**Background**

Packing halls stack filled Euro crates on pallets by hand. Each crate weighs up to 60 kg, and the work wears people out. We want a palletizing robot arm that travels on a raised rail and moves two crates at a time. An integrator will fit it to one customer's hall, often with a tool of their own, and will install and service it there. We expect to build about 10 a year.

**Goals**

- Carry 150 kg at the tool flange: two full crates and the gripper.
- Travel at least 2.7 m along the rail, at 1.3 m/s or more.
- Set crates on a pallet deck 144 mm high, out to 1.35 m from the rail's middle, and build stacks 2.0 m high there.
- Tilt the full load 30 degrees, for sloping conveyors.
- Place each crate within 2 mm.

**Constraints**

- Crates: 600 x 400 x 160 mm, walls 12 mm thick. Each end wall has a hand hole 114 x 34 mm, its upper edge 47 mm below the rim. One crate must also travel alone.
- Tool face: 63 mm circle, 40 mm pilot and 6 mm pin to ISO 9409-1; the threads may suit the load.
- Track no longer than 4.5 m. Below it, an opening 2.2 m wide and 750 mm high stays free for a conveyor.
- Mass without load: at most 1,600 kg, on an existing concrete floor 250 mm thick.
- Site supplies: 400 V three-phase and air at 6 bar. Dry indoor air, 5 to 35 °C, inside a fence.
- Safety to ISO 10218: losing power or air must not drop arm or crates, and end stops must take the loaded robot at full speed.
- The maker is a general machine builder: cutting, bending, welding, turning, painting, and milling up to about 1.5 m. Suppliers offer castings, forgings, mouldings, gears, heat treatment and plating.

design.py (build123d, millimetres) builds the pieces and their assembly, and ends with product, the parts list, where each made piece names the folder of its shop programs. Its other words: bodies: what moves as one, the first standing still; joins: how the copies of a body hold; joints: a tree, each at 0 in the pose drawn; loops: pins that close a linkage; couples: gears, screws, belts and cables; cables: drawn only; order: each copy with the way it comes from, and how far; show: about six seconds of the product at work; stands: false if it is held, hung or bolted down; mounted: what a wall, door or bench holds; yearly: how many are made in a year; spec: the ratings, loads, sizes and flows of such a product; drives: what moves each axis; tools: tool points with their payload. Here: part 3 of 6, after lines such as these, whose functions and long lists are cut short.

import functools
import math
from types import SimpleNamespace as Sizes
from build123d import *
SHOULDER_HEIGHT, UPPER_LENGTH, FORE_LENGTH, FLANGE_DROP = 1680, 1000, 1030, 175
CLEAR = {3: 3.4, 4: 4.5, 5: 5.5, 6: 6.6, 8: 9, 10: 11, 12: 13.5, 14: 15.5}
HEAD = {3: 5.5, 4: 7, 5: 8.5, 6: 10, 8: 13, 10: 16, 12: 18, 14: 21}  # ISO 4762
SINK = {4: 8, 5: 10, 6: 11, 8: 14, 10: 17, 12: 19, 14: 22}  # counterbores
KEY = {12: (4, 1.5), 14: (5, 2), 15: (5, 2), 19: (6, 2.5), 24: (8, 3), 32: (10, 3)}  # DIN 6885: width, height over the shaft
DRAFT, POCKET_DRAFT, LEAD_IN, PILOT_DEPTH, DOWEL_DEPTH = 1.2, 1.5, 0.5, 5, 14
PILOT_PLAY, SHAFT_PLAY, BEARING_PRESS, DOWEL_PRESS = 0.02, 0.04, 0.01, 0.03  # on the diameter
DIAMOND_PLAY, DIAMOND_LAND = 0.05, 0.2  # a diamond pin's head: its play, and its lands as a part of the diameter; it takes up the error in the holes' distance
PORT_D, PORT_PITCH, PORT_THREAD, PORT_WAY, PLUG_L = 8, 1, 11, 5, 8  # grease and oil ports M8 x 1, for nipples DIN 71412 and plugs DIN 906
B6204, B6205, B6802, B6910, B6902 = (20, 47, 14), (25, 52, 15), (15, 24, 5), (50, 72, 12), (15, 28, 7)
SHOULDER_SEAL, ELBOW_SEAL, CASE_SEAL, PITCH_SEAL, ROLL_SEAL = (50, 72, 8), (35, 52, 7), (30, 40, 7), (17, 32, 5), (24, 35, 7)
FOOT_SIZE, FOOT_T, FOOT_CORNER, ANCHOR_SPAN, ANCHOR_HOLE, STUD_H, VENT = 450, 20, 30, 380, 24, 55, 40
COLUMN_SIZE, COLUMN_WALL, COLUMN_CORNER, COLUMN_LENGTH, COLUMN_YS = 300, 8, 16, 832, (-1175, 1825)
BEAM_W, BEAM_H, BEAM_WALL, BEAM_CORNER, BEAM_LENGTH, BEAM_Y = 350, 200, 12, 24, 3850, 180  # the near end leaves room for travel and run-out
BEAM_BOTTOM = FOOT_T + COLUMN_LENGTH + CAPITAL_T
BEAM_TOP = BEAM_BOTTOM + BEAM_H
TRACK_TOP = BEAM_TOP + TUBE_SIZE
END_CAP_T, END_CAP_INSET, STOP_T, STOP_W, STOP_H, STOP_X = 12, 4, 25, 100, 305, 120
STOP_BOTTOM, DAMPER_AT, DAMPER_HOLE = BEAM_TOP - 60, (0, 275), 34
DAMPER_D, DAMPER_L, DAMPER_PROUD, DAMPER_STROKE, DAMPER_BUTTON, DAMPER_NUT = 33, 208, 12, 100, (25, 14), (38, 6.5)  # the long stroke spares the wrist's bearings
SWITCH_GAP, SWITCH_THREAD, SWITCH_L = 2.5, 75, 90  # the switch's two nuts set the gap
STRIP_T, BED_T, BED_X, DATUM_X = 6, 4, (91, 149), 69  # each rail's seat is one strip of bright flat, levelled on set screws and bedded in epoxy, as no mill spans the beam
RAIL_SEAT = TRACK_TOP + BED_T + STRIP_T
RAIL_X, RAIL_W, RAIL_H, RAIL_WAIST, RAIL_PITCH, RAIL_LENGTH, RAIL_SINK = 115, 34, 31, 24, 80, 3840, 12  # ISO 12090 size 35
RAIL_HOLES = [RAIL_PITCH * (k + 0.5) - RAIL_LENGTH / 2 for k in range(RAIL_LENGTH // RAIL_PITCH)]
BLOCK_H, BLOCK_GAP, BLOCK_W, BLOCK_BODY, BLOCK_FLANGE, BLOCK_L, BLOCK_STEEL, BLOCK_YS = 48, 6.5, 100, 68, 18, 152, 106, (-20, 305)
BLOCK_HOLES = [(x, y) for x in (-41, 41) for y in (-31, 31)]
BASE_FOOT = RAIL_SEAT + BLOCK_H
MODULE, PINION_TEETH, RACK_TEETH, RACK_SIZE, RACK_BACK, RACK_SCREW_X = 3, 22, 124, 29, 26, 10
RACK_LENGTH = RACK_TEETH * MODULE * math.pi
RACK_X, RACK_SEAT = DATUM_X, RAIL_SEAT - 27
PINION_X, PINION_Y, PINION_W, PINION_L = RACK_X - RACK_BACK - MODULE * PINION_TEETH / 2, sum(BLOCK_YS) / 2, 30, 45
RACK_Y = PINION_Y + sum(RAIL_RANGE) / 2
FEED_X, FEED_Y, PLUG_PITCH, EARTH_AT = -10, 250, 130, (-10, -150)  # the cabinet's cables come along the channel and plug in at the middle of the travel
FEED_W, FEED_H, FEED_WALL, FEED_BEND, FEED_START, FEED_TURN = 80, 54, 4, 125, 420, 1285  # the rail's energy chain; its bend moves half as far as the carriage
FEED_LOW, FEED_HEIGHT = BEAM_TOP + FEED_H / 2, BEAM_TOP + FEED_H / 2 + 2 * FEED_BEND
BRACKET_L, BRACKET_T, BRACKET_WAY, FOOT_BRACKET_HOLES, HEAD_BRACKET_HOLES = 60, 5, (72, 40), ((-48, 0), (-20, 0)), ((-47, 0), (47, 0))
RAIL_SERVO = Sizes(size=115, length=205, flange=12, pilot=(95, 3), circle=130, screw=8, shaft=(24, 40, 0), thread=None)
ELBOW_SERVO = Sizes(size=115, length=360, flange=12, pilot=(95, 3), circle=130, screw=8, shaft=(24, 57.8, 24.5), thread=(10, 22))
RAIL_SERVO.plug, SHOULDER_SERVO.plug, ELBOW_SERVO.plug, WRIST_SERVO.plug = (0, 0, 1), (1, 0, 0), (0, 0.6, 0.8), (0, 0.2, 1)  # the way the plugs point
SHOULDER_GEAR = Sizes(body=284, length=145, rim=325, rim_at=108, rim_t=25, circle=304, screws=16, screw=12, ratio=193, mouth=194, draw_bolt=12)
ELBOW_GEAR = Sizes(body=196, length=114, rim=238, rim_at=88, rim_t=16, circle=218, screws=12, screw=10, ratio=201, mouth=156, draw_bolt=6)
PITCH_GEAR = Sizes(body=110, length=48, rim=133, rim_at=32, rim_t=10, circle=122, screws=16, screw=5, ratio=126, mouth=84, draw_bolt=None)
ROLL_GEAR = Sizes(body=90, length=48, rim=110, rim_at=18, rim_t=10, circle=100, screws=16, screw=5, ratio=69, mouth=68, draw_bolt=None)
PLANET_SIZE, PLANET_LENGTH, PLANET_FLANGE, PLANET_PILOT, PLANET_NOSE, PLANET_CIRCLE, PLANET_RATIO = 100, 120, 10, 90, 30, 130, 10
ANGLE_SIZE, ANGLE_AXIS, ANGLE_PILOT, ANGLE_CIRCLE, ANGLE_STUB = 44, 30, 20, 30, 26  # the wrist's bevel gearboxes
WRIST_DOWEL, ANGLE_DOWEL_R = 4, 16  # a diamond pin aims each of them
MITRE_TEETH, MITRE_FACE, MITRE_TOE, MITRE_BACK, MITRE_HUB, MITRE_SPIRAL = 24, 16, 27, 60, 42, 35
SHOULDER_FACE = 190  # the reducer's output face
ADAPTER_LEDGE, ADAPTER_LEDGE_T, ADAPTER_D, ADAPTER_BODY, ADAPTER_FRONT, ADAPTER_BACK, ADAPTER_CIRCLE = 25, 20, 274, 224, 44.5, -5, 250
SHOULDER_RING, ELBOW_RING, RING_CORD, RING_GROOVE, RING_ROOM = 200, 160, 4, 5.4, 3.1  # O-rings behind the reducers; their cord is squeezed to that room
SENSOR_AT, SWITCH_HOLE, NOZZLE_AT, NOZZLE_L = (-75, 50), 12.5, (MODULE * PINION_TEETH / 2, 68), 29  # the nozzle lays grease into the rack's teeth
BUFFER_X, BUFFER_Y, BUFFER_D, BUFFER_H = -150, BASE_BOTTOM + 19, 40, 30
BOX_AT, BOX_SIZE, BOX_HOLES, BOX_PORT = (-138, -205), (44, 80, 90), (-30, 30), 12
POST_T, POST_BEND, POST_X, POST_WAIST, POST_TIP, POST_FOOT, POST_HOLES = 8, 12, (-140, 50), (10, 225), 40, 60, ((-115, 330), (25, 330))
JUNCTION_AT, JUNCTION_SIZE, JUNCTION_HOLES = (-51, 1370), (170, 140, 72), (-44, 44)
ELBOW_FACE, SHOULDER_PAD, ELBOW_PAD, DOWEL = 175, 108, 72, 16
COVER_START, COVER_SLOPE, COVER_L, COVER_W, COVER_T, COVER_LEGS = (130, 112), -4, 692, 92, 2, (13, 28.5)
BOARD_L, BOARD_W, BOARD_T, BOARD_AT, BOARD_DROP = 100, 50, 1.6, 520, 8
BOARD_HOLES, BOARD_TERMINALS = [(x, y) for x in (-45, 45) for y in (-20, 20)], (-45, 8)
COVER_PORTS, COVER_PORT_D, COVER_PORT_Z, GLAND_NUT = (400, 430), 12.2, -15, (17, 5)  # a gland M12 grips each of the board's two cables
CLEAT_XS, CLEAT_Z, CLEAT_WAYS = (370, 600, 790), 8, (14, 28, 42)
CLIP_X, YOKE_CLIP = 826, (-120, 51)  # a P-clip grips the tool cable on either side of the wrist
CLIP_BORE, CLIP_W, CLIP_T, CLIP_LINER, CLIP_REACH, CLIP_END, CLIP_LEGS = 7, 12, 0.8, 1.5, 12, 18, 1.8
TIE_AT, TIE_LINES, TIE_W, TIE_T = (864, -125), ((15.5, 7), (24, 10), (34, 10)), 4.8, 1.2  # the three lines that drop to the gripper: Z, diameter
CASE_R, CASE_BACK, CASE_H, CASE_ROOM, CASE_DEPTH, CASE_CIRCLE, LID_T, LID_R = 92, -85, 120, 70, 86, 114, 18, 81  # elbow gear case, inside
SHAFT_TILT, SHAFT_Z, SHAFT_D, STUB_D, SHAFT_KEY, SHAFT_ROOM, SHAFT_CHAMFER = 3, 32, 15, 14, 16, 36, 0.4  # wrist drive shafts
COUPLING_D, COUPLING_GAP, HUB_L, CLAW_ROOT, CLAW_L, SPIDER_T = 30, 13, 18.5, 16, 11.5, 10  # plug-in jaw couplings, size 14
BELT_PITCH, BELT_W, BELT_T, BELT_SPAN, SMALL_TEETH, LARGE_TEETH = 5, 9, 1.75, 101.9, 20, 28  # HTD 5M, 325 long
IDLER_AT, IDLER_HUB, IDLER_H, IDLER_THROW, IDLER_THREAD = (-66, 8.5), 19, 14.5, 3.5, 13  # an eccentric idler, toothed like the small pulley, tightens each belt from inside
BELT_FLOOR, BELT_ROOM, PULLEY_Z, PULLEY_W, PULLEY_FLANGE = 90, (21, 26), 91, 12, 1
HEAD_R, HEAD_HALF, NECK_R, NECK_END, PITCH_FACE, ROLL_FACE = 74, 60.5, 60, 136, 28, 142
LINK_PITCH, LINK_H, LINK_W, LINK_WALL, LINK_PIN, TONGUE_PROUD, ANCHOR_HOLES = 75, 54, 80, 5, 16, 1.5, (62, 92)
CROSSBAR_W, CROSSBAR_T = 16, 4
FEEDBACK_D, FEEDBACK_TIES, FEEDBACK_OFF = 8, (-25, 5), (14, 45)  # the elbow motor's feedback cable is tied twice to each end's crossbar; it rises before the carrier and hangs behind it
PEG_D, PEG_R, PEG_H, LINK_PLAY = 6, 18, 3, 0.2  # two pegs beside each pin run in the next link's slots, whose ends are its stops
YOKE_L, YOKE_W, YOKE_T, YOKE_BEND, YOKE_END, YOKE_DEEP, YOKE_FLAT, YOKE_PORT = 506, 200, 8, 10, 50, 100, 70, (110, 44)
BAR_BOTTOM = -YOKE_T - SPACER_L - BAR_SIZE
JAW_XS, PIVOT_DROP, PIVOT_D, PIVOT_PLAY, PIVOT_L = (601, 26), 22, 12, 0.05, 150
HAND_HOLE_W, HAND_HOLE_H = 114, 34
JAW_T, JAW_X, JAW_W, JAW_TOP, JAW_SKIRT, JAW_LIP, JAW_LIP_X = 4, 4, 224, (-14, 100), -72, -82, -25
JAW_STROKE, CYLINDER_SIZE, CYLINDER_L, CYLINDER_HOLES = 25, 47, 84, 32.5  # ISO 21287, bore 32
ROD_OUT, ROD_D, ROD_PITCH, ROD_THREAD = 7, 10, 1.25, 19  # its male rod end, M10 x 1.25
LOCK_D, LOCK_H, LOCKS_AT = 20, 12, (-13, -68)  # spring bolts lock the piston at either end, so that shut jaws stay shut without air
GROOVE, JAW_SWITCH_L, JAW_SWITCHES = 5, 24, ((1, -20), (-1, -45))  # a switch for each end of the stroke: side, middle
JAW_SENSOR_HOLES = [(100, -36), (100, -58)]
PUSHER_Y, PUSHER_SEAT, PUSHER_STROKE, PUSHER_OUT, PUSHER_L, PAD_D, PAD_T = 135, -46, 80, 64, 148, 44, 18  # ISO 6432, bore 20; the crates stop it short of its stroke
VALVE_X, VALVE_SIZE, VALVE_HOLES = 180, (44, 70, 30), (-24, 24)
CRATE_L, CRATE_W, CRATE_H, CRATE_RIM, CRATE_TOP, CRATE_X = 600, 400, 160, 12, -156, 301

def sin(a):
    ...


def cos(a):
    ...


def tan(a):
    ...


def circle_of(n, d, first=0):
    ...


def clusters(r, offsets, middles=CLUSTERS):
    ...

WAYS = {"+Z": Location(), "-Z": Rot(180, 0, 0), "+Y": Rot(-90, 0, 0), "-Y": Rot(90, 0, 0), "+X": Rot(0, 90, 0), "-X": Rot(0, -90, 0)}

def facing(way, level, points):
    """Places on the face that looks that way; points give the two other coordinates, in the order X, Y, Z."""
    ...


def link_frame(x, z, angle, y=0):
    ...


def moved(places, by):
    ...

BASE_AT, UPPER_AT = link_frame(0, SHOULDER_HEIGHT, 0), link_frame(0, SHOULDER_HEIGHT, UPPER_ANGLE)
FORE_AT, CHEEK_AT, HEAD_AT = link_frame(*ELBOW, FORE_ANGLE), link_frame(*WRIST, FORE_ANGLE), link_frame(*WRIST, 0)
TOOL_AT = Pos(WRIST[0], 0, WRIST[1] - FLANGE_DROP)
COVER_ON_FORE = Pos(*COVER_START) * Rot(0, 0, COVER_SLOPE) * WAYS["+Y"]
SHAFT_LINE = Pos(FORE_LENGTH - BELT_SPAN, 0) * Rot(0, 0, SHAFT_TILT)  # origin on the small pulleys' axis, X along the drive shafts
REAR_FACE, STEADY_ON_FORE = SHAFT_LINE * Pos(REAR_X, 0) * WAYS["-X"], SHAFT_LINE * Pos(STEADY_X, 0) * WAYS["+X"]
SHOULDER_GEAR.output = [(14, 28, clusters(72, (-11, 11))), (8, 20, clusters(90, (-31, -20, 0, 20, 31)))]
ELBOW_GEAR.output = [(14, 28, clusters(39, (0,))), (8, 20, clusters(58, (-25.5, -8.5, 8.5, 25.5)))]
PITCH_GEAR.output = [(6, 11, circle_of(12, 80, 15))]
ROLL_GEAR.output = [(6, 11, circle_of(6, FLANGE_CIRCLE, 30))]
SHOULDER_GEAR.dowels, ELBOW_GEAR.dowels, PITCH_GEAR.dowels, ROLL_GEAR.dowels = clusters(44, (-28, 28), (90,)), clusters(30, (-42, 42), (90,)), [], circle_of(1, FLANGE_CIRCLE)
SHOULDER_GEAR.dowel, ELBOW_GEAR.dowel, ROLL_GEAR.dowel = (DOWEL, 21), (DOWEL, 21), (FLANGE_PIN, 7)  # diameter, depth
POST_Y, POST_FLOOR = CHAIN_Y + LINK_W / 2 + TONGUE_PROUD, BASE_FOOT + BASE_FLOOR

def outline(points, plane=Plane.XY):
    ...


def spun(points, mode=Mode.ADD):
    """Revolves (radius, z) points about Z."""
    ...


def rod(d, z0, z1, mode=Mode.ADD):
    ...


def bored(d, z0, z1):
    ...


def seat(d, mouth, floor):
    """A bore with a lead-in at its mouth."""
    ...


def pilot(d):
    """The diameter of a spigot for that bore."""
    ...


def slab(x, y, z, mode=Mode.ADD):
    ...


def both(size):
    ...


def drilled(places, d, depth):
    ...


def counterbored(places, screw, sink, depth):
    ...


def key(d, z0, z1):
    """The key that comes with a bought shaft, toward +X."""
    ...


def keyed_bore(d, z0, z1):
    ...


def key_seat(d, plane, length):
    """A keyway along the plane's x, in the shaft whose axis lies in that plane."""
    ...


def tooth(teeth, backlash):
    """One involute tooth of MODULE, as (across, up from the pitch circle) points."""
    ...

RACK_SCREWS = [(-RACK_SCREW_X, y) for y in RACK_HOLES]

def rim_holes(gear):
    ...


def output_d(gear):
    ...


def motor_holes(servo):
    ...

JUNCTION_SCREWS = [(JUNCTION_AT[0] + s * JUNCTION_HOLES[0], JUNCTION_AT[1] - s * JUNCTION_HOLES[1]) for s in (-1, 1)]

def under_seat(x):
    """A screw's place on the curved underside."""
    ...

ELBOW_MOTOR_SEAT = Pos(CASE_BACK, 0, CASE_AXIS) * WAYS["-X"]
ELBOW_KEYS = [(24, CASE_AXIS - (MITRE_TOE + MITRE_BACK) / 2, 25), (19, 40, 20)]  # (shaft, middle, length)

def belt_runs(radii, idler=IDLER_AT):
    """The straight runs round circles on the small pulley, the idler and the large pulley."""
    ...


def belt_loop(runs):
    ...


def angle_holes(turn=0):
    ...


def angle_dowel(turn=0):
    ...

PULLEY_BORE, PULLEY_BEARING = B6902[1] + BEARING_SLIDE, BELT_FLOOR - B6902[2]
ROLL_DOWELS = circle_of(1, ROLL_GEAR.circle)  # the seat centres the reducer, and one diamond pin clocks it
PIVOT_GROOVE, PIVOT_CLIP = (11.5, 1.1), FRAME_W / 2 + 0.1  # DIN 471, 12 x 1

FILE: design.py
# ---- Bought: fasteners, bearings and seals
@functools.cache
def make_screw(standard, d, length):
    with BuildPart() as screw:
        top = {"ISO4762": d, "ISO7380": 0.55 * d, "ISO4026": 0}[standard]
        r = 0.95 * d if standard == "ISO7380" else HEAD[d] / 2
        head = {"ISO4762": [(r, 0), (r, 0.9 * top), (r - 0.1 * d, top)], "ISO7380": [(r, 0), (r, 0.15 * top), (0.75 * r, 0.7 * top), (0.45 * r, top)], "ISO4026": []}[standard]
        spun([(0, -length), (0.42 * d, -length), (d / 2, 0.08 * d - length), (d / 2, 0), *head, (0, top)])
        with BuildSketch(Plane.XY.offset(top)):
            RegularPolygon({"ISO4762": 0.4, "ISO7380": 0.3, "ISO4026": 0.25}[standard] * d, 6, major_radius=False)
        extrude(amount=-0.4 * d, mode=Mode.SUBTRACT)
    return screw.part


@functools.cache
def make_ring(bore, outside, width):
    """Washers, shaft seals and bearing rings."""
    with BuildPart() as ring:
        rod(outside, 0, width)
        bored(bore, 0, width)
    return ring.part


@functools.cache
def make_nut(d, flats, height):
    with BuildPart() as nut:
        with BuildSketch():
            RegularPolygon(flats / 2, 6, major_radius=False)
            Circle(d / 2, mode=Mode.SUBTRACT)
        extrude(amount=height)
    return nut.part


@functools.cache
def make_pin(d, length):
    with BuildPart() as pin:
        rod(d, 0, length)
        chamfer(pin.edges().filter_by(GeomType.CIRCLE), d / 10)
    return pin.part


def make_diamond_pin(d, length, head=None):
    """The round shank lies below z = 0. The head above it bears on two lands, toward +Y and -Y, and is free along X."""
    r, land, head = (d - DIAMOND_PLAY) / 2, DIAMOND_LAND * d / 2, head or length / 2
    shoulder = math.sqrt(r ** 2 - land ** 2)
    flank = [(land, -d), (land, -shoulder), (0.7 * r, 0), (land, shoulder), (land, d)]
    with BuildPart() as pin:
        rod(d, head - length, 0)
        rod(2 * r, 0, head)
        ends = pin.edges().filter_by(GeomType.CIRCLE).sort_by(Axis.Z)
        chamfer([ends[0], ends[-1]], d / 10)
        with BuildSketch():
            Circle(0.75 * d)
            Polygon(*flank, *[(-x, -y) for x, y in flank], align=None, mode=Mode.SUBTRACT)
        extrude(amount=length, mode=Mode.SUBTRACT)
    return pin.part


def make_pull_dowel(d, length):
    with BuildPart() as pin:
        add(make_pin(d, length))
        bored(6, length, length - 10)
    return pin.part


def make_pull_diamond_pin(d, length, head):
    with BuildPart() as pin:
        add(make_diamond_pin(d, length, head))
        bored(6, head - length, head - length + 10)
    return pin.part


def make_grooved_pin(d, length):
    with BuildPart() as pin:
        add(make_pin(d, length))
        with PolarLocations(d / 2, 3):
            rod(0.8, length / 3, 2 * length / 3, Mode.SUBTRACT)
    return pin.part


def make_key(d, length):
    """A parallel key in its shaft, whose axis is X."""
    with BuildPart() as part:
        with BuildSketch(Plane.XY.offset(d / 2 + KEY[d][1])):
            SlotOverall(length, KEY[d][0])
        extrude(amount=-min(KEY[d][0], 7))
    return part.part


def make_bearing_inner(bore, outside, width):
    return make_ring(bore, bore + 0.32 * (outside - bore), width)


def make_bearing_outer(bore, outside, width):
    return make_ring(bore + 0.32 * (outside - bore) + 0.1, outside, width)

def make_o_ring(d):
    with BuildPart() as ring:
        Torus((d + RING_CORD) / 2, RING_CORD / 2)
    return ring.part


def make_circlip():
    """DIN 471, 12 x 1."""
    with BuildPart() as ring:
        with BuildSketch():
            with Locations((0, 0.35)):
                Circle(7.2)
            with Locations((-3.35, -6.6), (3.35, -6.6)):  # lugs for the pliers
                Circle(2.4)
                Circle(0.85, mode=Mode.SUBTRACT)
            Circle(PIVOT_GROOVE[0] / 2, mode=Mode.SUBTRACT)
            Rectangle(3.3, 12, align=(Align.CENTER, Align.MAX), mode=Mode.SUBTRACT)
        extrude(amount=1)
    return ring.part


def make_grommet(hole, panel, bore):
    with BuildPart() as grommet:
        rod(hole + 0.75 * (hole - bore), 0, 2)
        fillet(grommet.edges().filter_by(GeomType.CIRCLE), 0.8)
        spun([(0, -panel), (hole / 2 + 0.8, -panel), (hole / 2 + 0.8, -panel - 0.6), (hole / 2 - 0.5, -panel - 2), (0, -panel - 2)])  # the lip that is pushed through
        rod(hole, -panel, 0)
        bored(bore, -panel - 2, 2)
        fillet(grommet.edges().filter_by(GeomType.CIRCLE).filter_by(lambda e: e.radius < bore / 2 + 0.1), 0.4)
    return grommet.part


def make_gland():
    with BuildPart() as gland:
        add(make_nut(7, 15, 3.5))
        spun([(0, -8), (6, -8), (6, 5.5), (8.4, 5.5), (8.4, 16), (7.9, 17.5), (6, 22), (0, 22)])
        bored(7, -8, 22)
    return gland.part


def make_clip_band():
    """A P-clip; the origin is under its screw, and the cable runs along X."""
    r, small, upper = CLIP_BORE / 2 + CLIP_LINER + CLIP_T / 2, CLIP_LINER + CLIP_T / 2, CLIP_LEGS - CLIP_T / 2
    fall = math.degrees(math.asin((r + CLIP_T / 2 - upper - small) / (r + small)))
    knee, end = CLIP_REACH - (r + small) * cos(fall), CLIP_REACH - CLIP_END
    with BuildPart() as band:
        with BuildLine(Plane.YZ) as path:
            Line((end, CLIP_T / 2), (CLIP_REACH, CLIP_T / 2))
            CenterArc((CLIP_REACH, r + CLIP_T / 2), r, -90, 270 + fall)
            CenterArc((knee, upper + small), small, fall, -90 - fall)
            Line((knee, upper), (end, upper))
        with BuildSketch(Plane((0, end, CLIP_T / 2), (1, 0, 0), (0, 1, 0))):
            Rectangle(CLIP_W, CLIP_T)
        sweep(path=path.line)
        bored(5.3, 0, CLIP_LEGS)
        fillet(band.edges().filter_by(Axis.Z).group_by(Axis.Y)[0], 0.4 * CLIP_W)
    return band.part


CLIP_AXIS = Pos(0, CLIP_REACH, CLIP_BORE / 2 + CLIP_LINER + CLIP_T)


def make_clip_liner():
    # The rubber's lips round the band's edges are left off
    with BuildPart() as liner:
        with Locations(CLIP_AXIS * WAYS["+X"]):
            rod(CLIP_BORE + 2 * CLIP_LINER, *both(CLIP_W + 2))
            bored(CLIP_BORE, *both(CLIP_W + 2))
    return liner.part


def make_hose_tie():
    """A cable tie round three lines that lie side by side along X."""
    (first, thin), _, (last, thick) = TIE_LINES
    with BuildPart() as tie:
        for more, mode in ((TIE_T, Mode.ADD), (0, Mode.SUBTRACT)):
            with BuildSketch():
                with Locations(((first - thin / 2 + last + thick / 2) / 2, 0)):
                    SlotOverall(last - first + (thin + thick) / 2 + 2 * more, thick + 2 * more)
            extrude(amount=TIE_W / 2, both=True, mode=mode)
        slab((first + 6, first + 13), (thick / 2, thick / 2 + 5), both(TIE_W + 3))  # its ratchet head
    return tie.part


def make_carrier_tie():
    """A cable tie round a crossbar and the cable that lies along it; the origin is on the crossbar's outside."""
    r, half = FEEDBACK_D / 2, CROSSBAR_W / 2
    with BuildSketch() as bundle:
        Polygon((-half, 0), (-half, -CROSSBAR_T), (half, -CROSSBAR_T), (half, 0), (0, half * math.tan(2 * math.atan(r / half))), align=None)
        fillet(bundle.vertices().sort_by(Axis.Y)[-1], r)
    with BuildPart() as tie:
        with BuildSketch():
            offset(bundle.sketch, TIE_T)
            add(bundle.sketch, mode=Mode.SUBTRACT)
        extrude(amount=TIE_W / 2, both=True)
        slab((half, half + 5), (-CROSSBAR_T, 3), both(TIE_W + 3))  # its ratchet head
    return tie.part


def make_grease_nipple():
    """DIN 71412 A."""
    with BuildPart() as nipple:
        add(make_nut(2.5, 9, 3))
        spun([(1.25, -5.5), (PORT_D / 2 - 0.6, -5.5), (PORT_D / 2, -4.9), (PORT_D / 2, 0), (3, 0), (3, 3), (2.45, 4.4), (2.45, 5.8), (3.25, 6.8), (3.25, 7.9), (1.6, 10.5), (0, 10.5), (0, 3), (1.25, 3)])
    return nipple.part


def make_grease_nozzle():
    with BuildPart() as nozzle:
        add(make_nut(3, 10, 4))
        spun([(1.5, -7), (PORT_D / 2, -7), (PORT_D / 2, 0), (2.5, 0), (2.5, NOZZLE_L), (1.5, NOZZLE_L)])
    return nozzle.part


def make_earth_lug():
    with BuildPart() as lug:
        with BuildSketch():
            with Locations((0, 4)):
                SlotOverall(20, 12, rotation=90)
        extrude(amount=1)
        with Locations(Pos(0, 11, 3.5) * WAYS["+Y"]):  # the crimp barrel
            rod(7, 0, 11)
        bored(6.4, 0, 1)
    return lug.part


# ---- Bought: the track's guides and rack
def rail_section(play):
    w, n, h = RAIL_W / 2 + play, RAIL_WAIST / 2 + play, RAIL_H
    half = [(w - 1, -play), (w, 1 - play), (w, 0.45 * h), (n, 0.58 * h), (n, 0.68 * h), (w, 0.8 * h), (w, 0.95 * h + play), (w - 0.05 * h, h + play)]
    return outline(half + [(-x, z) for x, z in half[::-1]], Plane.XZ)


def make_rail():
    with BuildPart() as rail:
        extrude(rail_section(0), RAIL_LENGTH / 2, both=True)
        counterbored(facing("+Z", RAIL_H, [(0, y) for y in RAIL_HOLES]), 8, RAIL_SINK, RAIL_H)
    return rail.part


def make_runner_block():
    with BuildPart() as block:
        slab(both(BLOCK_BODY), both(BLOCK_STEEL), (BLOCK_GAP, BLOCK_H))
        slab(both(BLOCK_W), both(BLOCK_STEEL), (BLOCK_H - BLOCK_FLANGE, BLOCK_H))
        slab(both(BLOCK_BODY - 2), both(BLOCK_L), (BLOCK_GAP, BLOCK_H - 2))  # end caps and wipers
        extrude(rail_section(0.05), BLOCK_L, both=True, mode=Mode.SUBTRACT)
        drilled(facing("+Z", BLOCK_H, BLOCK_HOLES), 8.6, BLOCK_FLANGE)
    return block.part


def make_rack():
    pitch, tip, root = MODULE * math.pi, -RACK_SIZE, -RACK_BACK + 1.25 * MODULE
    narrow, wide = pitch / 4 - MODULE * tan(20), pitch / 4 + 1.25 * MODULE * tan(20)
    teeth = [(x, (k + 0.5) * pitch + y - RACK_LENGTH / 2) for k in range(RACK_TEETH) for x, y in ((root, -wide), (tip, -narrow), (tip, narrow), (root, wide))]
    end = RACK_LENGTH / 2 - 0.1
    with BuildPart() as rack:
        extrude(outline([(0, -end), (root, -end), *teeth, (root, end), (0, end)]), RACK_SIZE, dir=(0, 0, 1))
        chamfer(rack.edges().filter_by(Axis.Y).group_by(Axis.X)[-1], 1)
        counterbored(facing("+Z", RACK_SIZE, RACK_SCREWS), 8, 9, RACK_SIZE)
    return rack.part


def make_damper_body():
    """A hydraulic shock absorber; z = 0 is the face that it is fixed to."""
    with BuildPart() as body:
        rod(DAMPER_D, DAMPER_PROUD - DAMPER_L, DAMPER_PROUD)
        chamfer(body.edges().filter_by(GeomType.CIRCLE), 1)
        bored(10.1, DAMPER_PROUD - DAMPER_STROKE - 25, DAMPER_PROUD)
    return body.part


def make_damper_plunger():
    button = DAMPER_PROUD + DAMPER_STROKE
    with BuildPart() as plunger:
        rod(DAMPER_BUTTON[0], button, button + DAMPER_BUTTON[1])
        chamfer(plunger.edges().group_by(Axis.Z)[-1], 1.5)
        rod(10, DAMPER_PROUD - 24, button)
    return plunger.part


def make_feed_bracket(head):
    """An end of the rail's energy chain, which leaves the origin along X: the foot lies on the beam, the head stands on the post."""
    back, floor = -BRACKET_L, -FEED_H / 2
    with BuildPart() as bracket:
        for s in (1, -1):
            with BuildSketch(Plane.XZ.offset(s * (FEED_W - FEED_WALL) / 2)):
                Circle(FEED_H / 2)
                Rectangle(BRACKET_L, FEED_H, align=(Align.MAX, Align.CENTER))
                Circle(LINK_PIN / 2, mode=Mode.SUBTRACT)
            extrude(amount=FEED_WALL / 2, both=True)
        slab((back, -10), both(FEED_W), (floor, floor + BRACKET_T))
        with Locations((back + BRACKET_L / 2 - 4, 0, floor)):  # the lines are tied to this comb
            with GridLocations(1, 11, 1, 6):
                slab(both(10), both(5), (0, BRACKET_T), Mode.SUBTRACT)
        if head:
            slab((back, back + BRACKET_T), both(2 * HEAD_BRACKET_HOLES[1][0] + 18), both(FEED_H))
            slab((back, back + BRACKET_T), both(BRACKET_WAY[0]), both(BRACKET_WAY[1]), Mode.SUBTRACT)
            drilled(facing("+X", back + BRACKET_T, HEAD_BRACKET_HOLES), CLEAR[6], BRACKET_T)
        else:
            drilled(facing("+Z", floor + BRACKET_T, FOOT_BRACKET_HOLES), CLEAR[6], BRACKET_T)
    return bracket.part


PINION_PHASE = math.degrees((RACK_Y - PINION_Y) % (MODULE * math.pi) / (MODULE * PINION_TEETH / 2))  # a tooth stands in a gap of the rack


def make_pinion():
    r = MODULE * PINION_TEETH / 2
    with BuildPart() as pinion:
        with BuildSketch():
            Circle(r - 1.25 * MODULE)
            with PolarLocations(r, PINION_TEETH):
                Polygon(*[(y, x) for x, y in tooth(PINION_TEETH, 0.15)][::-1], align=None)
        extrude(amount=PINION_W)
        rod(50, PINION_W, PINION_L)
        keyed_bore(32, 0, PINION_L)
    return pinion.part


def make_mitre_gear(hand):
    """Spiral bevel gear, right-handed (1) or left-handed (-1); the origin is the apex of its pitch cone."""
    r, root = MODULE * MITRE_TEETH / 2, 1.25 * MODULE * sin(45)
    toe = 1 - MITRE_FACE * sin(45) / r
    heel = [Vector(r + up * sin(45), across, up * sin(45) - r) for across, up in tooth(MITRE_TEETH / cos(45), 0.25)]
    twist = {k: -hand * math.degrees(tan(MITRE_SPIRAL) / sin(45) * math.log(2 * k / (1 + toe))) for k in [0.995 + (toe - 0.99) * step / 4 for step in range(5)]}
    one = Solid.make_loft([Wire.make_polygon([(p * k).rotate(Axis.Z, angle) for p in heel]) for k, angle in twist.items()], ruled=True)
    with BuildPart() as gear:
        spun([(0, -MITRE_BACK), (14, -MITRE_BACK), (14, 1.5 - MITRE_BACK), (MITRE_HUB / 2, 1.5 - MITRE_BACK), (MITRE_HUB / 2, -r - 8), (r - root - 5, -r - 8),
              (r - root, -r - root), ((r - root) * toe, -(r + root) * toe), (20, -30), (17, -MITRE_TOE), (0, -MITRE_TOE)])
        with PolarLocations(0, MITRE_TEETH):
            add(one)
        keyed_bore(24, -MITRE_BACK, 0)
    return gear.part


# ---- Bought: brake servo motors. The flange's face is z = 0 and the shaft points to +Z
def journal(d, z0, z1, play=0, mode=Mode.ADD):
    """A shaft and its bearing's inner ring between z0 and z1; with play, the room for them."""
    rod(d + 2 * play, z0, z1, mode)
    rod(1.3 * d + 2 * play, z0 + 0.25 * (z1 - z0) - play, z1 - 0.25 * (z1 - z0) + play, mode)


FEEDBACK, POWER = 0, 1  # the two differ in size and keying, so that neither takes the other's plug


def sockets(servo):
    """The small feedback socket over the encoder, then the large power socket: where each turns, its diameter, and the way it points."""
    d = 26 if servo.size > 100 else 16
    return [(Vector(s * 0.17 * servo.size, servo.size / 2 + 0.7 * d, -servo.length + d + (1 - s) * 0.8 * d), size, Vector(servo.plug).normalized()) for s, size in ((1, round(0.8 * d)), (-1, d))]


def make_servo_housing(servo):
    s, length, d = servo.size, servo.length, servo.shaft[0]
    with BuildPart() as housing:
        with BuildSketch(Plane.XY.offset(-servo.flange)):
            RectangleRounded(s, s, 0.06 * s)
        extrude(amount=servo.flange)
        with BuildSketch(Plane.XY.offset(-length)):
            if s > 100:  # square, with the corners let in for the screws
                Rectangle(s, s)
                with PolarLocations(servo.circle / 2, 4, 45):
                    RectangleRounded(SINK[servo.screw] + 2, s / 2, 3, mode=Mode.SUBTRACT)
            else:
                Circle(servo.circle / 2 - 5)
        extrude(amount=length - servo.flange)
        rod(pilot(servo.pilot[0]), 0, servo.pilot[1])
        for at, size, way in sockets(servo):
            with Locations(Pos(at) * WAYS["+Y"]):
                rod(size - 3, -size - 4, 0)
                Sphere(size / 2 + 1)
            with Locations(Plane(at, z_dir=way)):
                rod(size, 0, 2.4 * size)
        bored(0.8 * s, -0.1 * length, -0.62 * length)  # rooms of the winding, and of brake and encoder
        bored(0.8 * s, -0.69 * length, -0.97 * length)
        journal(1.25 * d, -0.1 * length, servo.pilot[1], 0.05, Mode.SUBTRACT)
        journal(d, -0.69 * length, -0.62 * length, 0.05, Mode.SUBTRACT)
        drilled(facing("+Z", 0, motor_holes(servo)), CLEAR[servo.screw], servo.flange)
    return housing.part


def make_servo_stator(servo):
    s, length = servo.size, servo.length
    with BuildPart() as stator:
        spun([(0.27 * s, -0.12 * length), (0.36 * s, -0.12 * length), (0.36 * s, -0.18 * length), (0.4 * s, -0.18 * length), (0.4 * s, -0.54 * length), (0.36 * s, -0.54 * length),
              (0.36 * s, -0.6 * length), (0.27 * s, -0.6 * length), (0.27 * s, -0.54 * length), (0.24 * s, -0.54 * length), (0.24 * s, -0.18 * length), (0.27 * s, -0.18 * length)])
    return stator.part


MOTOR_KEY = Plane((0, 0, -CASE_BACK - (MITRE_TOE + MITRE_BACK) / 2), (0, 0, 1), (1, 0, 0))


def make_servo_rotor(servo):
    (d, stub, collar), length = servo.shaft, servo.length
    with BuildPart() as rotor:
        rod(d, -0.86 * length, stub)
        journal(1.25 * d, -0.1 * length, servo.pilot[1])
        rod(1.25 * d, 0, max(collar, 1))
        journal(d, -0.69 * length, -0.62 * length)
        rod(0.48 * servo.size - 1.5, -0.54 * length, -0.18 * length)  # magnets
        rod(0.62 * servo.size, -0.72 * length, -0.705 * length)  # brake disc
        rod(8, -0.93 * length, -0.86 * length)
        if servo is ELBOW_SERVO:  # its key comes out to let the shim on
            key_seat(d, MOTOR_KEY, ELBOW_KEYS[0][2])
        else:
            key(d, max(collar, 3) + 3, stub - 2)
        if servo.thread:
            drilled(facing("+Z", stub, [(0, 0)]), *servo.thread)
    return rotor.part


def make_servo_brake(servo):
    with BuildPart() as brake:
        rod(0.8 * servo.size, -0.85 * servo.length, -0.72 * servo.length - 0.3)
        bored(servo.shaft[0] + 4, -servo.length, 0)
    return brake.part


def make_servo_encoder(servo):
    with BuildPart() as encoder:
        rod(min(58, 0.62 * servo.size), -0.97 * servo.length, -0.88 * servo.length)
        bored(8.2, -0.935 * servo.length, 0)
    return encoder.part


# ---- Bought: two-stage cycloidal reducers. The output face is z = 0 and the input comes from -Z; sizes go with the body's radius and length
PINS, CRANK_AT, CRANKS, INPUT_END, NOSE_BEARING = 40, 0.45, (30, 150, 270), -0.88, (-0.42, -0.3)


def make_reducer_case(gear):
    r, h = gear.body / 2, gear.length
    with BuildPart() as case:
        rod(pilot(gear.body), -h, -3)
        rod(gear.rim, -gear.rim_at - gear.rim_t, -gear.rim_at)
        spun([(0, 0), (0.94 * r, 0), (0.94 * r, -0.16 * h), (0.88 * r, -0.16 * h), (0.88 * r, -0.41 * h), (0.8 * r, -0.41 * h), (0.8 * r, -0.71 * h), (0.88 * r, -0.71 * h),
              (0.88 * r, -0.85 * h), (0.81 * r, -0.85 * h), (0.81 * r, -0.975 * h), (gear.mouth / 2, -0.975 * h), (gear.mouth / 2, -h), (0, -h)], Mode.SUBTRACT)
        with PolarLocations(0.8 * r, PINS):  # the pin ring
            rod(0.05 * r, -0.7 * h, -0.42 * h)
        drilled(facing("+Z", -gear.rim_at, rim_holes(gear)), CLEAR[gear.screw], gear.rim_t)
        if gear is ROLL_GEAR:
            drilled(facing("+Z", -gear.rim_at, ROLL_DOWELS), WRIST_DOWEL, gear.rim_t)
    return case.part


def make_reducer_output(gear):
    r, h = gear.body / 2, gear.length
    face = output_d(gear) / 2 - 0.01
    with BuildPart() as carrier:
        spun([(0.16 * r, -0.2 * h), (0, -0.2 * h), (0, 0), (face, 0), (face, -0.28 * h), (0.72 * r, -0.28 * h), (0.72 * r, -0.42 * h), (0.16 * r, -0.42 * h)])
        spun([(0.16 * r, -0.7 * h), (0.72 * r, -0.7 * h), (0.72 * r, -0.84 * h), (0.78 * r, -0.84 * h), (0.78 * r, -0.87 * h), (0.16 * r, -0.87 * h)])
        with Locations(*clusters(0.48 * r, (0,))):
            rod(0.34 * r, -0.7 * h, -0.42 * h)
        with Locations(*clusters(CRANK_AT * r, (0,), CRANKS)):
            bored(0.2 * r, -h, -0.32 * h)
        for screw, depth, points in gear.output:
            drilled(facing("+Z", 0, points), screw, depth)
        if gear.dowels:
            drilled(facing("+Z", 0, gear.dowels), *gear.dowel)
    return carrier.part


def make_reducer_bearing(gear):
    r, h = gear.body / 2, gear.length
    with BuildPart() as bearing:  # angular contact
        rod(1.76 * r, 0.05, 0.13 * h - 0.05)
        bored(1.44 * r + 0.1, 0, h)
    return bearing.part


def make_reducer_seal(gear):
    """Its lip is drawn as moulded, smaller than the output that it runs on."""
    inner, outer, width = output_d(gear) / 2, 0.47 * gear.body, 0.16 * gear.length - 4
    lip = 0.15 * (outer - inner)
    with BuildPart() as seal:
        spun([(inner + lip, 0), (outer, 0), (outer, width), (inner + lip, width), (inner - lip, 0.5 * width), (inner - lip, 0.3 * width)])
    return seal.part


def make_reducer_disc(gear):
    r, lobes = gear.body / 2, PINS - 1
    with BuildPart() as disc:
        with BuildSketch():
            with BuildLine():
                for k in range(2 * lobes):
                    ThreePointArc(*[(r * (0.757 + bulge) * cos(180 * (k + part) / lobes), r * (0.757 + bulge) * sin(180 * (k + part) / lobes)) for part, bulge in ((0, 0), (0.5, 0.014 * (-1) ** k), (1, 0))])
            make_face()
            Circle(0.16 * r, mode=Mode.SUBTRACT)
            with Locations(*clusters(0.48 * r, (0,))):
                Circle(0.19 * r, mode=Mode.SUBTRACT)
            with Locations(*clusters(CRANK_AT * r, (0,), CRANKS)):
                Circle(0.15 * r, mode=Mode.SUBTRACT)
        extrude(amount=0.13 * gear.length)
    return disc.part


def make_reducer_crank(gear):
    r, h = gear.body / 2, gear.length
    with BuildPart() as crank:
        rod(0.2 * r, -0.89 * h, -0.32 * h)
        rod(0.3 * r, -0.695 * h, -0.425 * h)  # eccentrics on needle rollers
        rod(0.66 * r, -0.96 * h, -0.885 * h)  # spur gear of the first stage
    return crank.part


def make_reducer_nose_bearing(gear):
    """In the two small reducers it carries the input's inner end, and holds it lengthwise."""
    r = gear.body / 2
    with BuildPart() as bearing:
        rod(0.32 * r, *[z * gear.length for z in NOSE_BEARING])
        bored(0.16 * r + 0.05, -gear.length, 0)
    return bearing.part


def make_reducer_input(gear):
    r, back, end = gear.body / 2, -gear.length, INPUT_END * gear.length
    with BuildPart() as pinion:
        rod(0.24 * r - 0.4, back - 0.2, end)
        if not gear.draw_bolt:  # a journal for the nose bearing, between a shoulder and a circlip
            z0, z1 = NOSE_BEARING[0] * gear.length - 0.05, NOSE_BEARING[1] * gear.length + 0.05
            spun([(0, end), (0.11 * r, end), (0.11 * r, z0), (0.08 * r, z0), (0.08 * r, z1), (0.11 * r, z1), (0.11 * r, z1 + 1), (0, z1 + 1)])
        if gear is PITCH_GEAR:  # a shaft out to the pulley, with a ground land for the seal's lip
            land, collar = PITCH_SEAL[0] / 2, PITCH_FACE - PULLEY_BEARING
            spun([(0, collar), (land - LEAD_IN, collar), (land, collar + 1), (land, back - 0.2), (0, back - 0.2)])
            rod(B6902[0] + BEARING_PRESS, back - 0.2, PITCH_FACE - PULLEY_Z)
            with Locations(Pos(0, 0, PITCH_FACE) * WAYS["-Z"]):
                pulley_stub(PULLEY_Z)
        else:  # a hub on the shaft before it: (outside, length, bore, bore's depth)
            outside, length, bore, depth = (50, 43, 32, 39) if gear is SHOULDER_GEAR else (35, 36, 19, 31) if gear is ELBOW_GEAR else (24, 68, STUB_D, 24)
            rod(outside, back - 0.2, back - length)
            keyed_bore(bore, back - length, back - length + depth)
        if gear.draw_bolt:
            bored(CLEAR[gear.draw_bolt], back - length, end)
    return pinion.part


PULLEY_STUB, PULLEY_KEY, PULLEY_KEY_AT = 12, PULLEY_W - 2, Plane((0, 0, PULLEY_W / 2), (0, 0, 1), (1, 0, 0)).location


def pulley_stub(z, own_key=True):
    rod(PULLEY_STUB, z, z + PULLEY_W - 0.2)
    if own_key:
        key(PULLEY_STUB, z + 1, z + PULLEY_W - 1)
    else:
        key_seat(PULLEY_STUB, Plane(Pos(0, 0, z) * PULLEY_KEY_AT), PULLEY_KEY)
    bored(5, z + PULLEY_W, z + PULLEY_W - 11)


# ---- Bought: the rail's planetary gearbox. Its mounting face is z = 0 and its shaft points to +Z
def make_planetary_housing():
    top = -PLANET_LENGTH
    with BuildPart() as housing:
        with BuildSketch():
            Rectangle(115, 115, rotation=45)
            Circle(PLANET_CIRCLE / 2 + 10, mode=Mode.INTERSECT)
        extrude(amount=-PLANET_FLANGE)
        rod(PLANET_SIZE, top, 0)
        rod(pilot(PLANET_PILOT), 0, PLANET_NOSE - 2)
        slab(both(RAIL_SERVO.size), both(RAIL_SERVO.size), (top, top + 18))
        bored(RAIL_SERVO.pilot[0], top, top + 4)
        journal(40, top + 4, -72, 0.05, Mode.SUBTRACT)
        bored(88, -72, -25)  # ring gear
        journal(45, -25, PLANET_NOSE - 2, 0.05, Mode.SUBTRACT)
        drilled(facing("+Z", 0, circle_of(4, PLANET_CIRCLE)), CLEAR[8], PLANET_FLANGE)
        drilled(facing("-Z", top, motor_holes(RAIL_SERVO)), 8, 18)
    return housing.part


def make_planetary_output():
    end = PLANET_NOSE + PINION_L - 0.2
    with BuildPart() as output:
        journal(45, -25, PLANET_NOSE - 2)
        rod(45, 0, PLANET_NOSE)
        rod(32, 0, end)
        key(32, PLANET_NOSE + 4, end - 4)
        rod(45, -27, -25)
        rod(80, -40, -27)
        with PolarLocations(24, 3):  # planets
            rod(38, -68, -40)
        drilled(facing("+Z", end, [(0, 0)]), 12, 28)
    return output.part


def make_planetary_sun():
    with BuildPart() as sun:
        journal(40, 4 - PLANET_LENGTH, -72)
        rod(9.4, -72, -41)
        keyed_bore(RAIL_SERVO.shaft[0], -PLANET_LENGTH, RAIL_SERVO.shaft[1] + 1 - PLANET_LENGTH)
    return sun.part


# ---- Bought: the wrist's bevel gearboxes; the origin is where the two shafts' axes meet
def make_angle_housing():
    half = ANGLE_SIZE / 2
    with BuildPart() as housing:
        slab(both(ANGLE_SIZE), both(ANGLE_SIZE), (-half, ANGLE_AXIS))
        rod(pilot(ANGLE_PILOT), ANGLE_AXIS, ANGLE_AXIS + 6)
        slab((-14.1, 15), both(30), (-15, 14.1), Mode.SUBTRACT)
        for way in ("+Z", "-X"):
            with Locations(WAYS[way]):
                journal(15, 14, half, 0.05, Mode.SUBTRACT)
                bored(15.1, 14, ANGLE_AXIS + 6)
        drilled(facing("+Z", ANGLE_AXIS, angle_holes()), 4, 9)
        drilled(facing("+Z", ANGLE_AXIS, angle_dowel()), WRIST_DOWEL, 9)
    return housing.part


def make_angle_shaft(shoulder=None):
    """A mitre gear on its shaft: with a pulley's seat from that shoulder on, or with a plain stub."""
    with BuildPart() as shaft:
        spun([(0, 8), (7.7, 8), (12.7, 13), (12.7, 14), (0, 14)])
        journal(15, 14, ANGLE_SIZE / 2)
        if shoulder:
            rod(15, 14, shoulder)
            if shoulder == PULLEY_Z:
                rod(17, PULLEY_BEARING - 10, PULLEY_BEARING)  # the bearing's inner ring is drawn up to this collar
                rod(B6902[0] + BEARING_PRESS, PULLEY_BEARING, shoulder)
            pulley_stub(shoulder, own_key=shoulder == PULLEY_Z)  # a cross shaft gets its key once it has passed the needle bearing
        else:
            rod(STUB_D, 14, ANGLE_SIZE / 2 + ANGLE_STUB)
            key(STUB_D, ANGLE_SIZE / 2 + 6, ANGLE_SIZE / 2 + ANGLE_STUB - 1)
    return shaft.part


HUB_SCREW = facing("-X", -COUPLING_D / 2, [(0, -(COUPLING_GAP + HUB_L) / 2)])


def claws(angles, z, more=0):
    """The claws of a jaw coupling, each an eighth of the round."""
    with BuildSketch(Plane.XY.offset(z)) as sketch:
        for a in angles:
            Polygon((0, 0), *clusters(COUPLING_D, (-22.5, 22.5), (a,)), align=None)
        Circle(COUPLING_D / 2 + more, mode=Mode.INTERSECT)
        Circle(CLAW_ROOT / 2 - more, mode=Mode.SUBTRACT)
    return sketch.sketch


def make_coupling_hub(bore):
    """The origin is the coupling's middle; the claws' tips are tapered, so that they find the spider blind."""
    face, tip = -COUPLING_GAP / 2, CLAW_L - COUPLING_GAP / 2
    with BuildPart() as hub:
        rod(COUPLING_D, face - HUB_L, face)
        extrude(claws((45, 225), face), CLAW_L - 2)
        for claw in claws((45, 225), tip - 2).faces():
            extrude(claw, 2, taper=35)
        seat(bore, face - HUB_L, face)
        keyed_bore(bore, face - HUB_L, face)
        drilled(HUB_SCREW, 4, COUPLING_D / 2)
    return hub.part


def make_coupling_spider():
    with BuildPart() as spider:
        rod(COUPLING_D - 1, *both(SPIDER_T))
        extrude(claws((45, 135, 225, 315), 0, 0.2), SPIDER_T, both=True, mode=Mode.SUBTRACT)
        bored(CLAW_ROOT / 2, *both(SPIDER_T))
    return spider.part


def pulley_radius(teeth):
    return teeth * BELT_PITCH / (2 * math.pi) - 0.57


def pulley_outline(teeth):
    r = pulley_radius(teeth)
    with BuildSketch() as sketch:
        Circle(r)
        with PolarLocations(r - 0.6, teeth):
            Circle(1.5, mode=Mode.SUBTRACT)
    return sketch.sketch


def make_pulley(teeth):
    flange = 2 * pulley_radius(teeth) + 6
    with BuildPart() as pulley:
        extrude(pulley_outline(teeth), PULLEY_W)
        rod(flange, 0, PULLEY_FLANGE)
        rod(flange, PULLEY_W - PULLEY_FLANGE, PULLEY_W)
        keyed_bore(PULLEY_STUB, 0, PULLEY_W)
    return pulley.part


def belt_line(out):
    """The belt's runs, that far outside its toothed side."""
    return belt_runs([pulley_radius(teeth) + out for teeth in (SMALL_TEETH, SMALL_TEETH, LARGE_TEETH)])


def make_belt():
    # Teeth are drawn on the free runs only
    with BuildPart() as belt:
        with BuildSketch():
            add(belt_loop(belt_line(BELT_T)))
            add(belt_loop(belt_line(0)), mode=Mode.SUBTRACT)
            with Locations(*[a + (b - a).normalized() * s for a, b in belt_line(-0.5) for s in range(2 * BELT_PITCH, int((b - a).length) - 2 * BELT_PITCH, BELT_PITCH)]):
                Circle(1.45)
        extrude(amount=BELT_W)
    return belt.part


IDLER_FOOT = PULLEY_Z + PULLEY_FLANGE - BELT_FLOOR


def make_idler_hub():
    with BuildPart() as hub:
        rod(IDLER_HUB + 2, 0, IDLER_FOOT - 0.1)
        rod(IDLER_HUB, 0, IDLER_H - 2)
        with BuildSketch(Plane.XY.offset(IDLER_H - 2)):
            RegularPolygon(IDLER_HUB / 2, 6, major_radius=False)
        extrude(amount=2)
        drilled(facing("+Z", IDLER_H, [(IDLER_THROW, 0)]), CLEAR[5], IDLER_H)
    return hub.part


def make_idler_roller():
    with BuildPart() as roller:
        extrude(pulley_outline(SMALL_TEETH), IDLER_H - IDLER_FOOT - 2.1)
        bored(IDLER_HUB + 0.1, 0, IDLER_H)
    return roller.part


# ---- Bought: the arm's cable carrier. A link runs from the origin along X; inner links have pins and pegs, outer ones eyes and the slots that allow that bend
def make_carrier_link(bends=None, ends=(0, LINK_PITCH)):
    r, half, middle, outer = LINK_H / 2, LINK_W / 2, LINK_PITCH / 2, bool(bends)
    face = half - LINK_WALL
    with BuildPart() as link:
        for x in ends:
            with BuildSketch(Plane.XY.offset(face if outer else face - LINK_WALL - LINK_PLAY)):
                with Locations((x, 0)):
                    Circle(r)
                    if outer:
                        Circle((LINK_PIN + LINK_PLAY) / 2, mode=Mode.SUBTRACT)
                with Locations(((x + middle) / 2 + (-7 if x else 7), 0)):
                    Rectangle(middle - 14, LINK_H - 8)
            extrude(amount=LINK_WALL)
            if outer:
                low, high = bends if x else (-bends[1], -bends[0])
                with BuildSketch(Plane.XY.offset(face)):
                    for side in (90, -90):
                        SlotArc(Edge.make_circle(PEG_R, Plane((x, 0, 0)), side + low, side + high), PEG_D + LINK_PLAY)
                extrude(amount=PEG_H + LINK_PLAY, mode=Mode.SUBTRACT)
            else:
                with Locations((x, 0)):
                    rod(LINK_PIN, face - LINK_PLAY, half)
                with Locations((x, PEG_R), (x, -PEG_R)):
                    rod(PEG_D, face - LINK_PLAY, face + PEG_H)
        slab((middle - 6, middle + 6), both(LINK_H), (face - LINK_WALL - LINK_PLAY, half))
        mirror(about=Plane.XY)
        for s in (1, -1):  # crossbars
            slab((middle - CROSSBAR_W / 2, middle + CROSSBAR_W / 2), (s * (r - CROSSBAR_T), s * r), (-half, half))
        if len(ends) == 1:  # an end bracket's tongue
            s = 1 if outer else -1
            holes = [(ends[0] + s * x, 0) for x in ANCHOR_HOLES]
            slab((middle, holes[-1][0] + s * 14), both(LINK_H - 14), (s * face, half if outer else -half - TONGUE_PROUD))
            drilled(facing("+Z", half, holes), CLEAR[8 if outer else 6], 2 * LINK_W)
    return link.part


# ---- Bought: air cylinders, valves, sensors and fittings
def make_jaw_cylinder():
    with BuildPart() as body:
        with BuildSketch():
            RectangleRounded(CYLINDER_SIZE, CYLINDER_SIZE, 5)
            with PolarLocations(CYLINDER_SIZE / 2, 3, 90, 270):  # grooves for the switches
                Rectangle(2 * GROOVE, GROOVE, mode=Mode.SUBTRACT)
        extrude(amount=-CYLINDER_L)
        with Locations(*facing("+X", CYLINDER_SIZE / 2, [(0, z) for z in LOCKS_AT])):
            rod(LOCK_D, 0, LOCK_H)
        bored(32, -15, -25 - JAW_STROKE)
        bored(12.1, -15, 0)
        drilled(facing("+Z", 0, circle_of(4, CYLINDER_HOLES * math.sqrt(2), 45)), 6, 14)
    return body.part


def make_jaw_piston():
    with BuildPart() as piston:
        rod(31.9, -25 - JAW_STROKE, -15 - JAW_STROKE)
        rod(12, -15 - JAW_STROKE, ROD_OUT)
        rod(ROD_D, ROD_OUT, ROD_OUT + ROD_THREAD)
    return piston.part


def make_jaw_switch():
    with BuildPart() as switch:
        Box(GROOVE, GROOVE, JAW_SWITCH_L)
        chamfer(switch.edges().filter_by(Axis.Z), 0.5)
    return switch.part


def make_pusher_cylinder():
    with BuildPart() as body:
        spun([(0, -20), (11, -20), (11, 0), (13.5, 0), (13.5, 16), (11.5, 16), (11.5, PUSHER_L - 24), (13.5, PUSHER_L - 24), (13.5, PUSHER_L - 6), (9, PUSHER_L), (0, PUSHER_L)])
        bored(20, 30, 42 + PUSHER_STROKE)
        bored(8.1, -20, 30)
    return body.part

def make_pusher_piston():
    with BuildPart() as piston:
        rod(19.9, 30 + PUSHER_STROKE - PUSHER_OUT, 42 + PUSHER_STROKE - PUSHER_OUT)
        rod(8, -44 - PUSHER_OUT, 30 + PUSHER_STROKE - PUSHER_OUT)
    return piston.part


def make_valve():
    with BuildPart() as valve:
        slab(both(VALVE_SIZE[0]), both(VALVE_SIZE[1]), (-VALVE_SIZE[2], 0))
        slab((VALVE_SIZE[0] / 2, VALVE_SIZE[0] / 2 + 34), both(24), (-VALVE_SIZE[2], -4))  # coil and plug
        drilled(facing("+Z", 0, [(0, y) for y in VALVE_HOLES]), 5, 12)
    return valve.part


def make_crate_sensor():
    with BuildPart() as sensor:
        with BuildSketch(Plane.YZ):
            with Locations((125, -47)):
                RectangleRounded(66, 36, 4)
        extrude(amount=16)
        drilled(facing("+X", 16, JAW_SENSOR_HOLES), CLEAR[4], 16)
    return sensor.part


def make_overtravel_switch():
    with BuildPart() as switch:
        rod(12, 0, SWITCH_THREAD)
        rod(9, SWITCH_THREAD, SWITCH_L)
    return switch.part


def make_buffer():
    with BuildPart() as buffer:
        rod(BUFFER_D, 0, BUFFER_H)
        fillet(buffer.edges().group_by(Axis.Z)[-1], 8)
        rod(8, -10, 0)
    return buffer.part


JUNCTION_TAPS = facing("-Z", 0, [(x - JUNCTION_AT[0], z - JUNCTION_AT[1]) for x, z in JUNCTION_SCREWS])


def make_brake_box():
    with BuildPart() as box:
        with BuildSketch():
            RectangleRounded(*BOX_SIZE[:2], 5)
        extrude(amount=BOX_SIZE[2])
        counterbored(facing("+Z", BOX_SIZE[2], [(0, y) for y in BOX_HOLES]), 5, BOX_SIZE[2] - 8, BOX_SIZE[2])
    return box.part


def make_junction_box():
    with BuildPart() as box:
        with BuildSketch():
            RectangleRounded(*JUNCTION_SIZE[:2], 6)
        extrude(amount=JUNCTION_SIZE[2])
        drilled(JUNCTION_TAPS, 6, 14)
    return box.part


def make_harness_connector():
    with BuildPart() as connector:
        slab(both(FEED_W + 6), both(PLUG_PITCH + 16), (0, 5))
        with BuildSketch():
            RectangleRounded(FEED_W + 4, PLUG_PITCH - 20, 6)
        extrude(amount=48)
        drilled(facing("+Z", 5, [(0, y) for y in both(PLUG_PITCH)]), CLEAR[6], 5)
    return connector.part


def make_hose_cleat():
    with BuildPart() as cleat:
        slab(both(12), (-8, 50), (0, 18))
        drilled(facing("+X", 6, [(y, 10) for y in CLEAT_WAYS]), 10.4, 12)
        drilled(facing("+Z", 18, [(0, 0)]), CLEAR[5], 18)
    return cleat.part


def make_crate():
    """A Euro crate; the origin is the middle of its rim."""
    with BuildPart() as crate:
        with BuildSketch():
            RectangleRounded(CRATE_L, CRATE_W, 12)
        extrude(amount=-CRATE_H + 14)
        with BuildSketch(Plane.XY.offset(14 - CRATE_H)):  # the foot that stacks
            RectangleRounded(CRATE_L - 2 * CRATE_RIM - 2, CRATE_W - 2 * CRATE_RIM - 2, 8)
        extrude(amount=-14)
        with BuildSketch():
            RectangleRounded(CRATE_L - 2 * CRATE_RIM, CRATE_W - 2 * CRATE_RIM, 6)
        extrude(amount=18 - CRATE_H, mode=Mode.SUBTRACT)
        hand = BAR_BOTTOM - PIVOT_DROP + JAW_LIP - CRATE_TOP
        slab(both(CRATE_L), both(HAND_HOLE_W), (hand - HAND_HOLE_H, hand), Mode.SUBTRACT)
        for s in (1, -1):  # panels between the ribs
            with GridLocations(CRATE_L / 4 - 8, 1, 4, 1):
                slab(both(CRATE_L / 4 - 18), (s * (CRATE_W / 2 - 8), s * CRATE_W), (26 - CRATE_H, -30), Mode.SUBTRACT)
            slab((s * (CRATE_L / 2 - 8), s * CRATE_L), both(CRATE_W - 60), (26 - CRATE_H, hand - 44), Mode.SUBTRACT)
    return crate.part


# ---- Where the pieces stand
TRACK_AT = Pos(0, BEAM_Y, BEAM_BOTTOM)
COLUMNS = [Pos(0, y) for y in COLUMN_YS]
ANCHORS = [c * Pos(x, y) for c in COLUMNS for x in both(ANCHOR_SPAN) for y in both(ANCHOR_SPAN)]
END_CAPS = [TRACK_AT * Rot(0, 0, a) * Pos(0, -BEAM_LENGTH / 2) * WAYS["-Y"] for a in (0, 180)]
END_STOPS = [cap * Pos(x, STOP_BOTTOM - BEAM_BOTTOM, END_CAP_T) for cap in END_CAPS for x in (-STOP_X, STOP_X)]
DAMPERS = [stop * Pos(*DAMPER_AT) * WAYS["-Z"] for stop in END_STOPS]
BEDS = [Pos(0, BEAM_Y, TRACK_TOP) * Rot(0, 0, a) for a in (180, 0)]
STRIPS, RACK_BAR_AT = [bed * Pos(0, 0, BED_T) for bed in BEDS], Pos(0, RACK_Y, RACK_SEAT - BED_T)
RAILS = [Pos(x, BEAM_Y, RAIL_SEAT) for x in (-RAIL_X, RAIL_X)]  # the second one, on the arm's side, is the datum
RACKS = [Pos(RACK_X, RACK_Y + k * RACK_LENGTH, RACK_SEAT) for k in (-1, 0, 1)]
DRIVE_AT = Pos(PINION_X, PINION_Y, BASE_FOOT)
PLANET_AT = DRIVE_AT * WAYS["-Z"]
PINION_AT = DRIVE_AT * Pos(0, 0, -PLANET_NOSE - PINION_L) * Rot(0, 0, PINION_PHASE)
RAIL_MOTOR_AT = PLANET_AT * Pos(0, 0, -PLANET_LENGTH) * Rot(0, 0, 90)
POST_AT = Pos(0, POST_Y, POST_FLOOR)
FEED_AT, JUNCTION = Pos(FEED_X, FEED_Y, BEAM_TOP), link_frame(*JUNCTION_AT, 0, POST_Y)
FEED_HEAD_AT = Pos(FEED_X, POST_Y + POST_T + BRACKET_L, FEED_HEIGHT) * Rot(0, 0, 90)
SWITCH_AT = DRIVE_AT * Pos(*SENSOR_AT)
SHOULDER_GEAR_AT, SHOULDER_MOTOR_AT = BASE_AT * Pos(0, 0, SHOULDER_FACE), BASE_AT * Pos(0, 0, ADAPTER_BACK)
SHOULDER_OUTPUT_AT, ELBOW_OUTPUT_AT = UPPER_AT * Pos(0, 0, SHOULDER_FACE), UPPER_AT * Pos(UPPER_LENGTH, 0, ELBOW_FACE)
ELBOW_GEAR_AT, ELBOW_MOTOR_AT = FORE_AT * Pos(0, 0, ELBOW_FACE), FORE_AT * ELBOW_MOTOR_SEAT * Rot(0, 180, 0)
ELBOW_ROTOR_AT = ELBOW_MOTOR_AT * Rot(0, 0, 180 / MITRE_TEETH)
COVER_AT, MOTOR_PLATE_AT = FORE_AT * COVER_ON_FORE, FORE_AT * REAR_FACE
BOARD_POSTS = moved(facing("-Z", -COVER_T, [(BOARD_AT + x, y) for x, y in BOARD_HOLES]), COVER_AT)
COVER_GLANDS = moved(facing("+Y", COVER_W / 2, [(s, COVER_PORT_Z) for s in COVER_PORTS]), COVER_AT)
CLIPS = [FORE_AT * under_seat(CLIP_X), TOOL_AT * Pos(*YOKE_CLIP, -YOKE_T) * Rot(0, 180, 0)]
HOSE_TIE_AT = Plane((FORE_AT * Pos(*TIE_AT)).position, (0, -1, 0), (-0.2, 0, -1)).location
SIDES = [Location(), WAYS["-Z"]]  # pitch drive on the near side, roll drive on the far side
CHEEKS = [CHEEK_AT * side for side in SIDES]
ANGLE_BOXES = [FORE_AT * SHAFT_LINE * side * Pos(0, 0, SHAFT_Z) for side in SIDES] + [HEAD_AT * WAYS["-Z"] * Rot(0, 0, -90)]
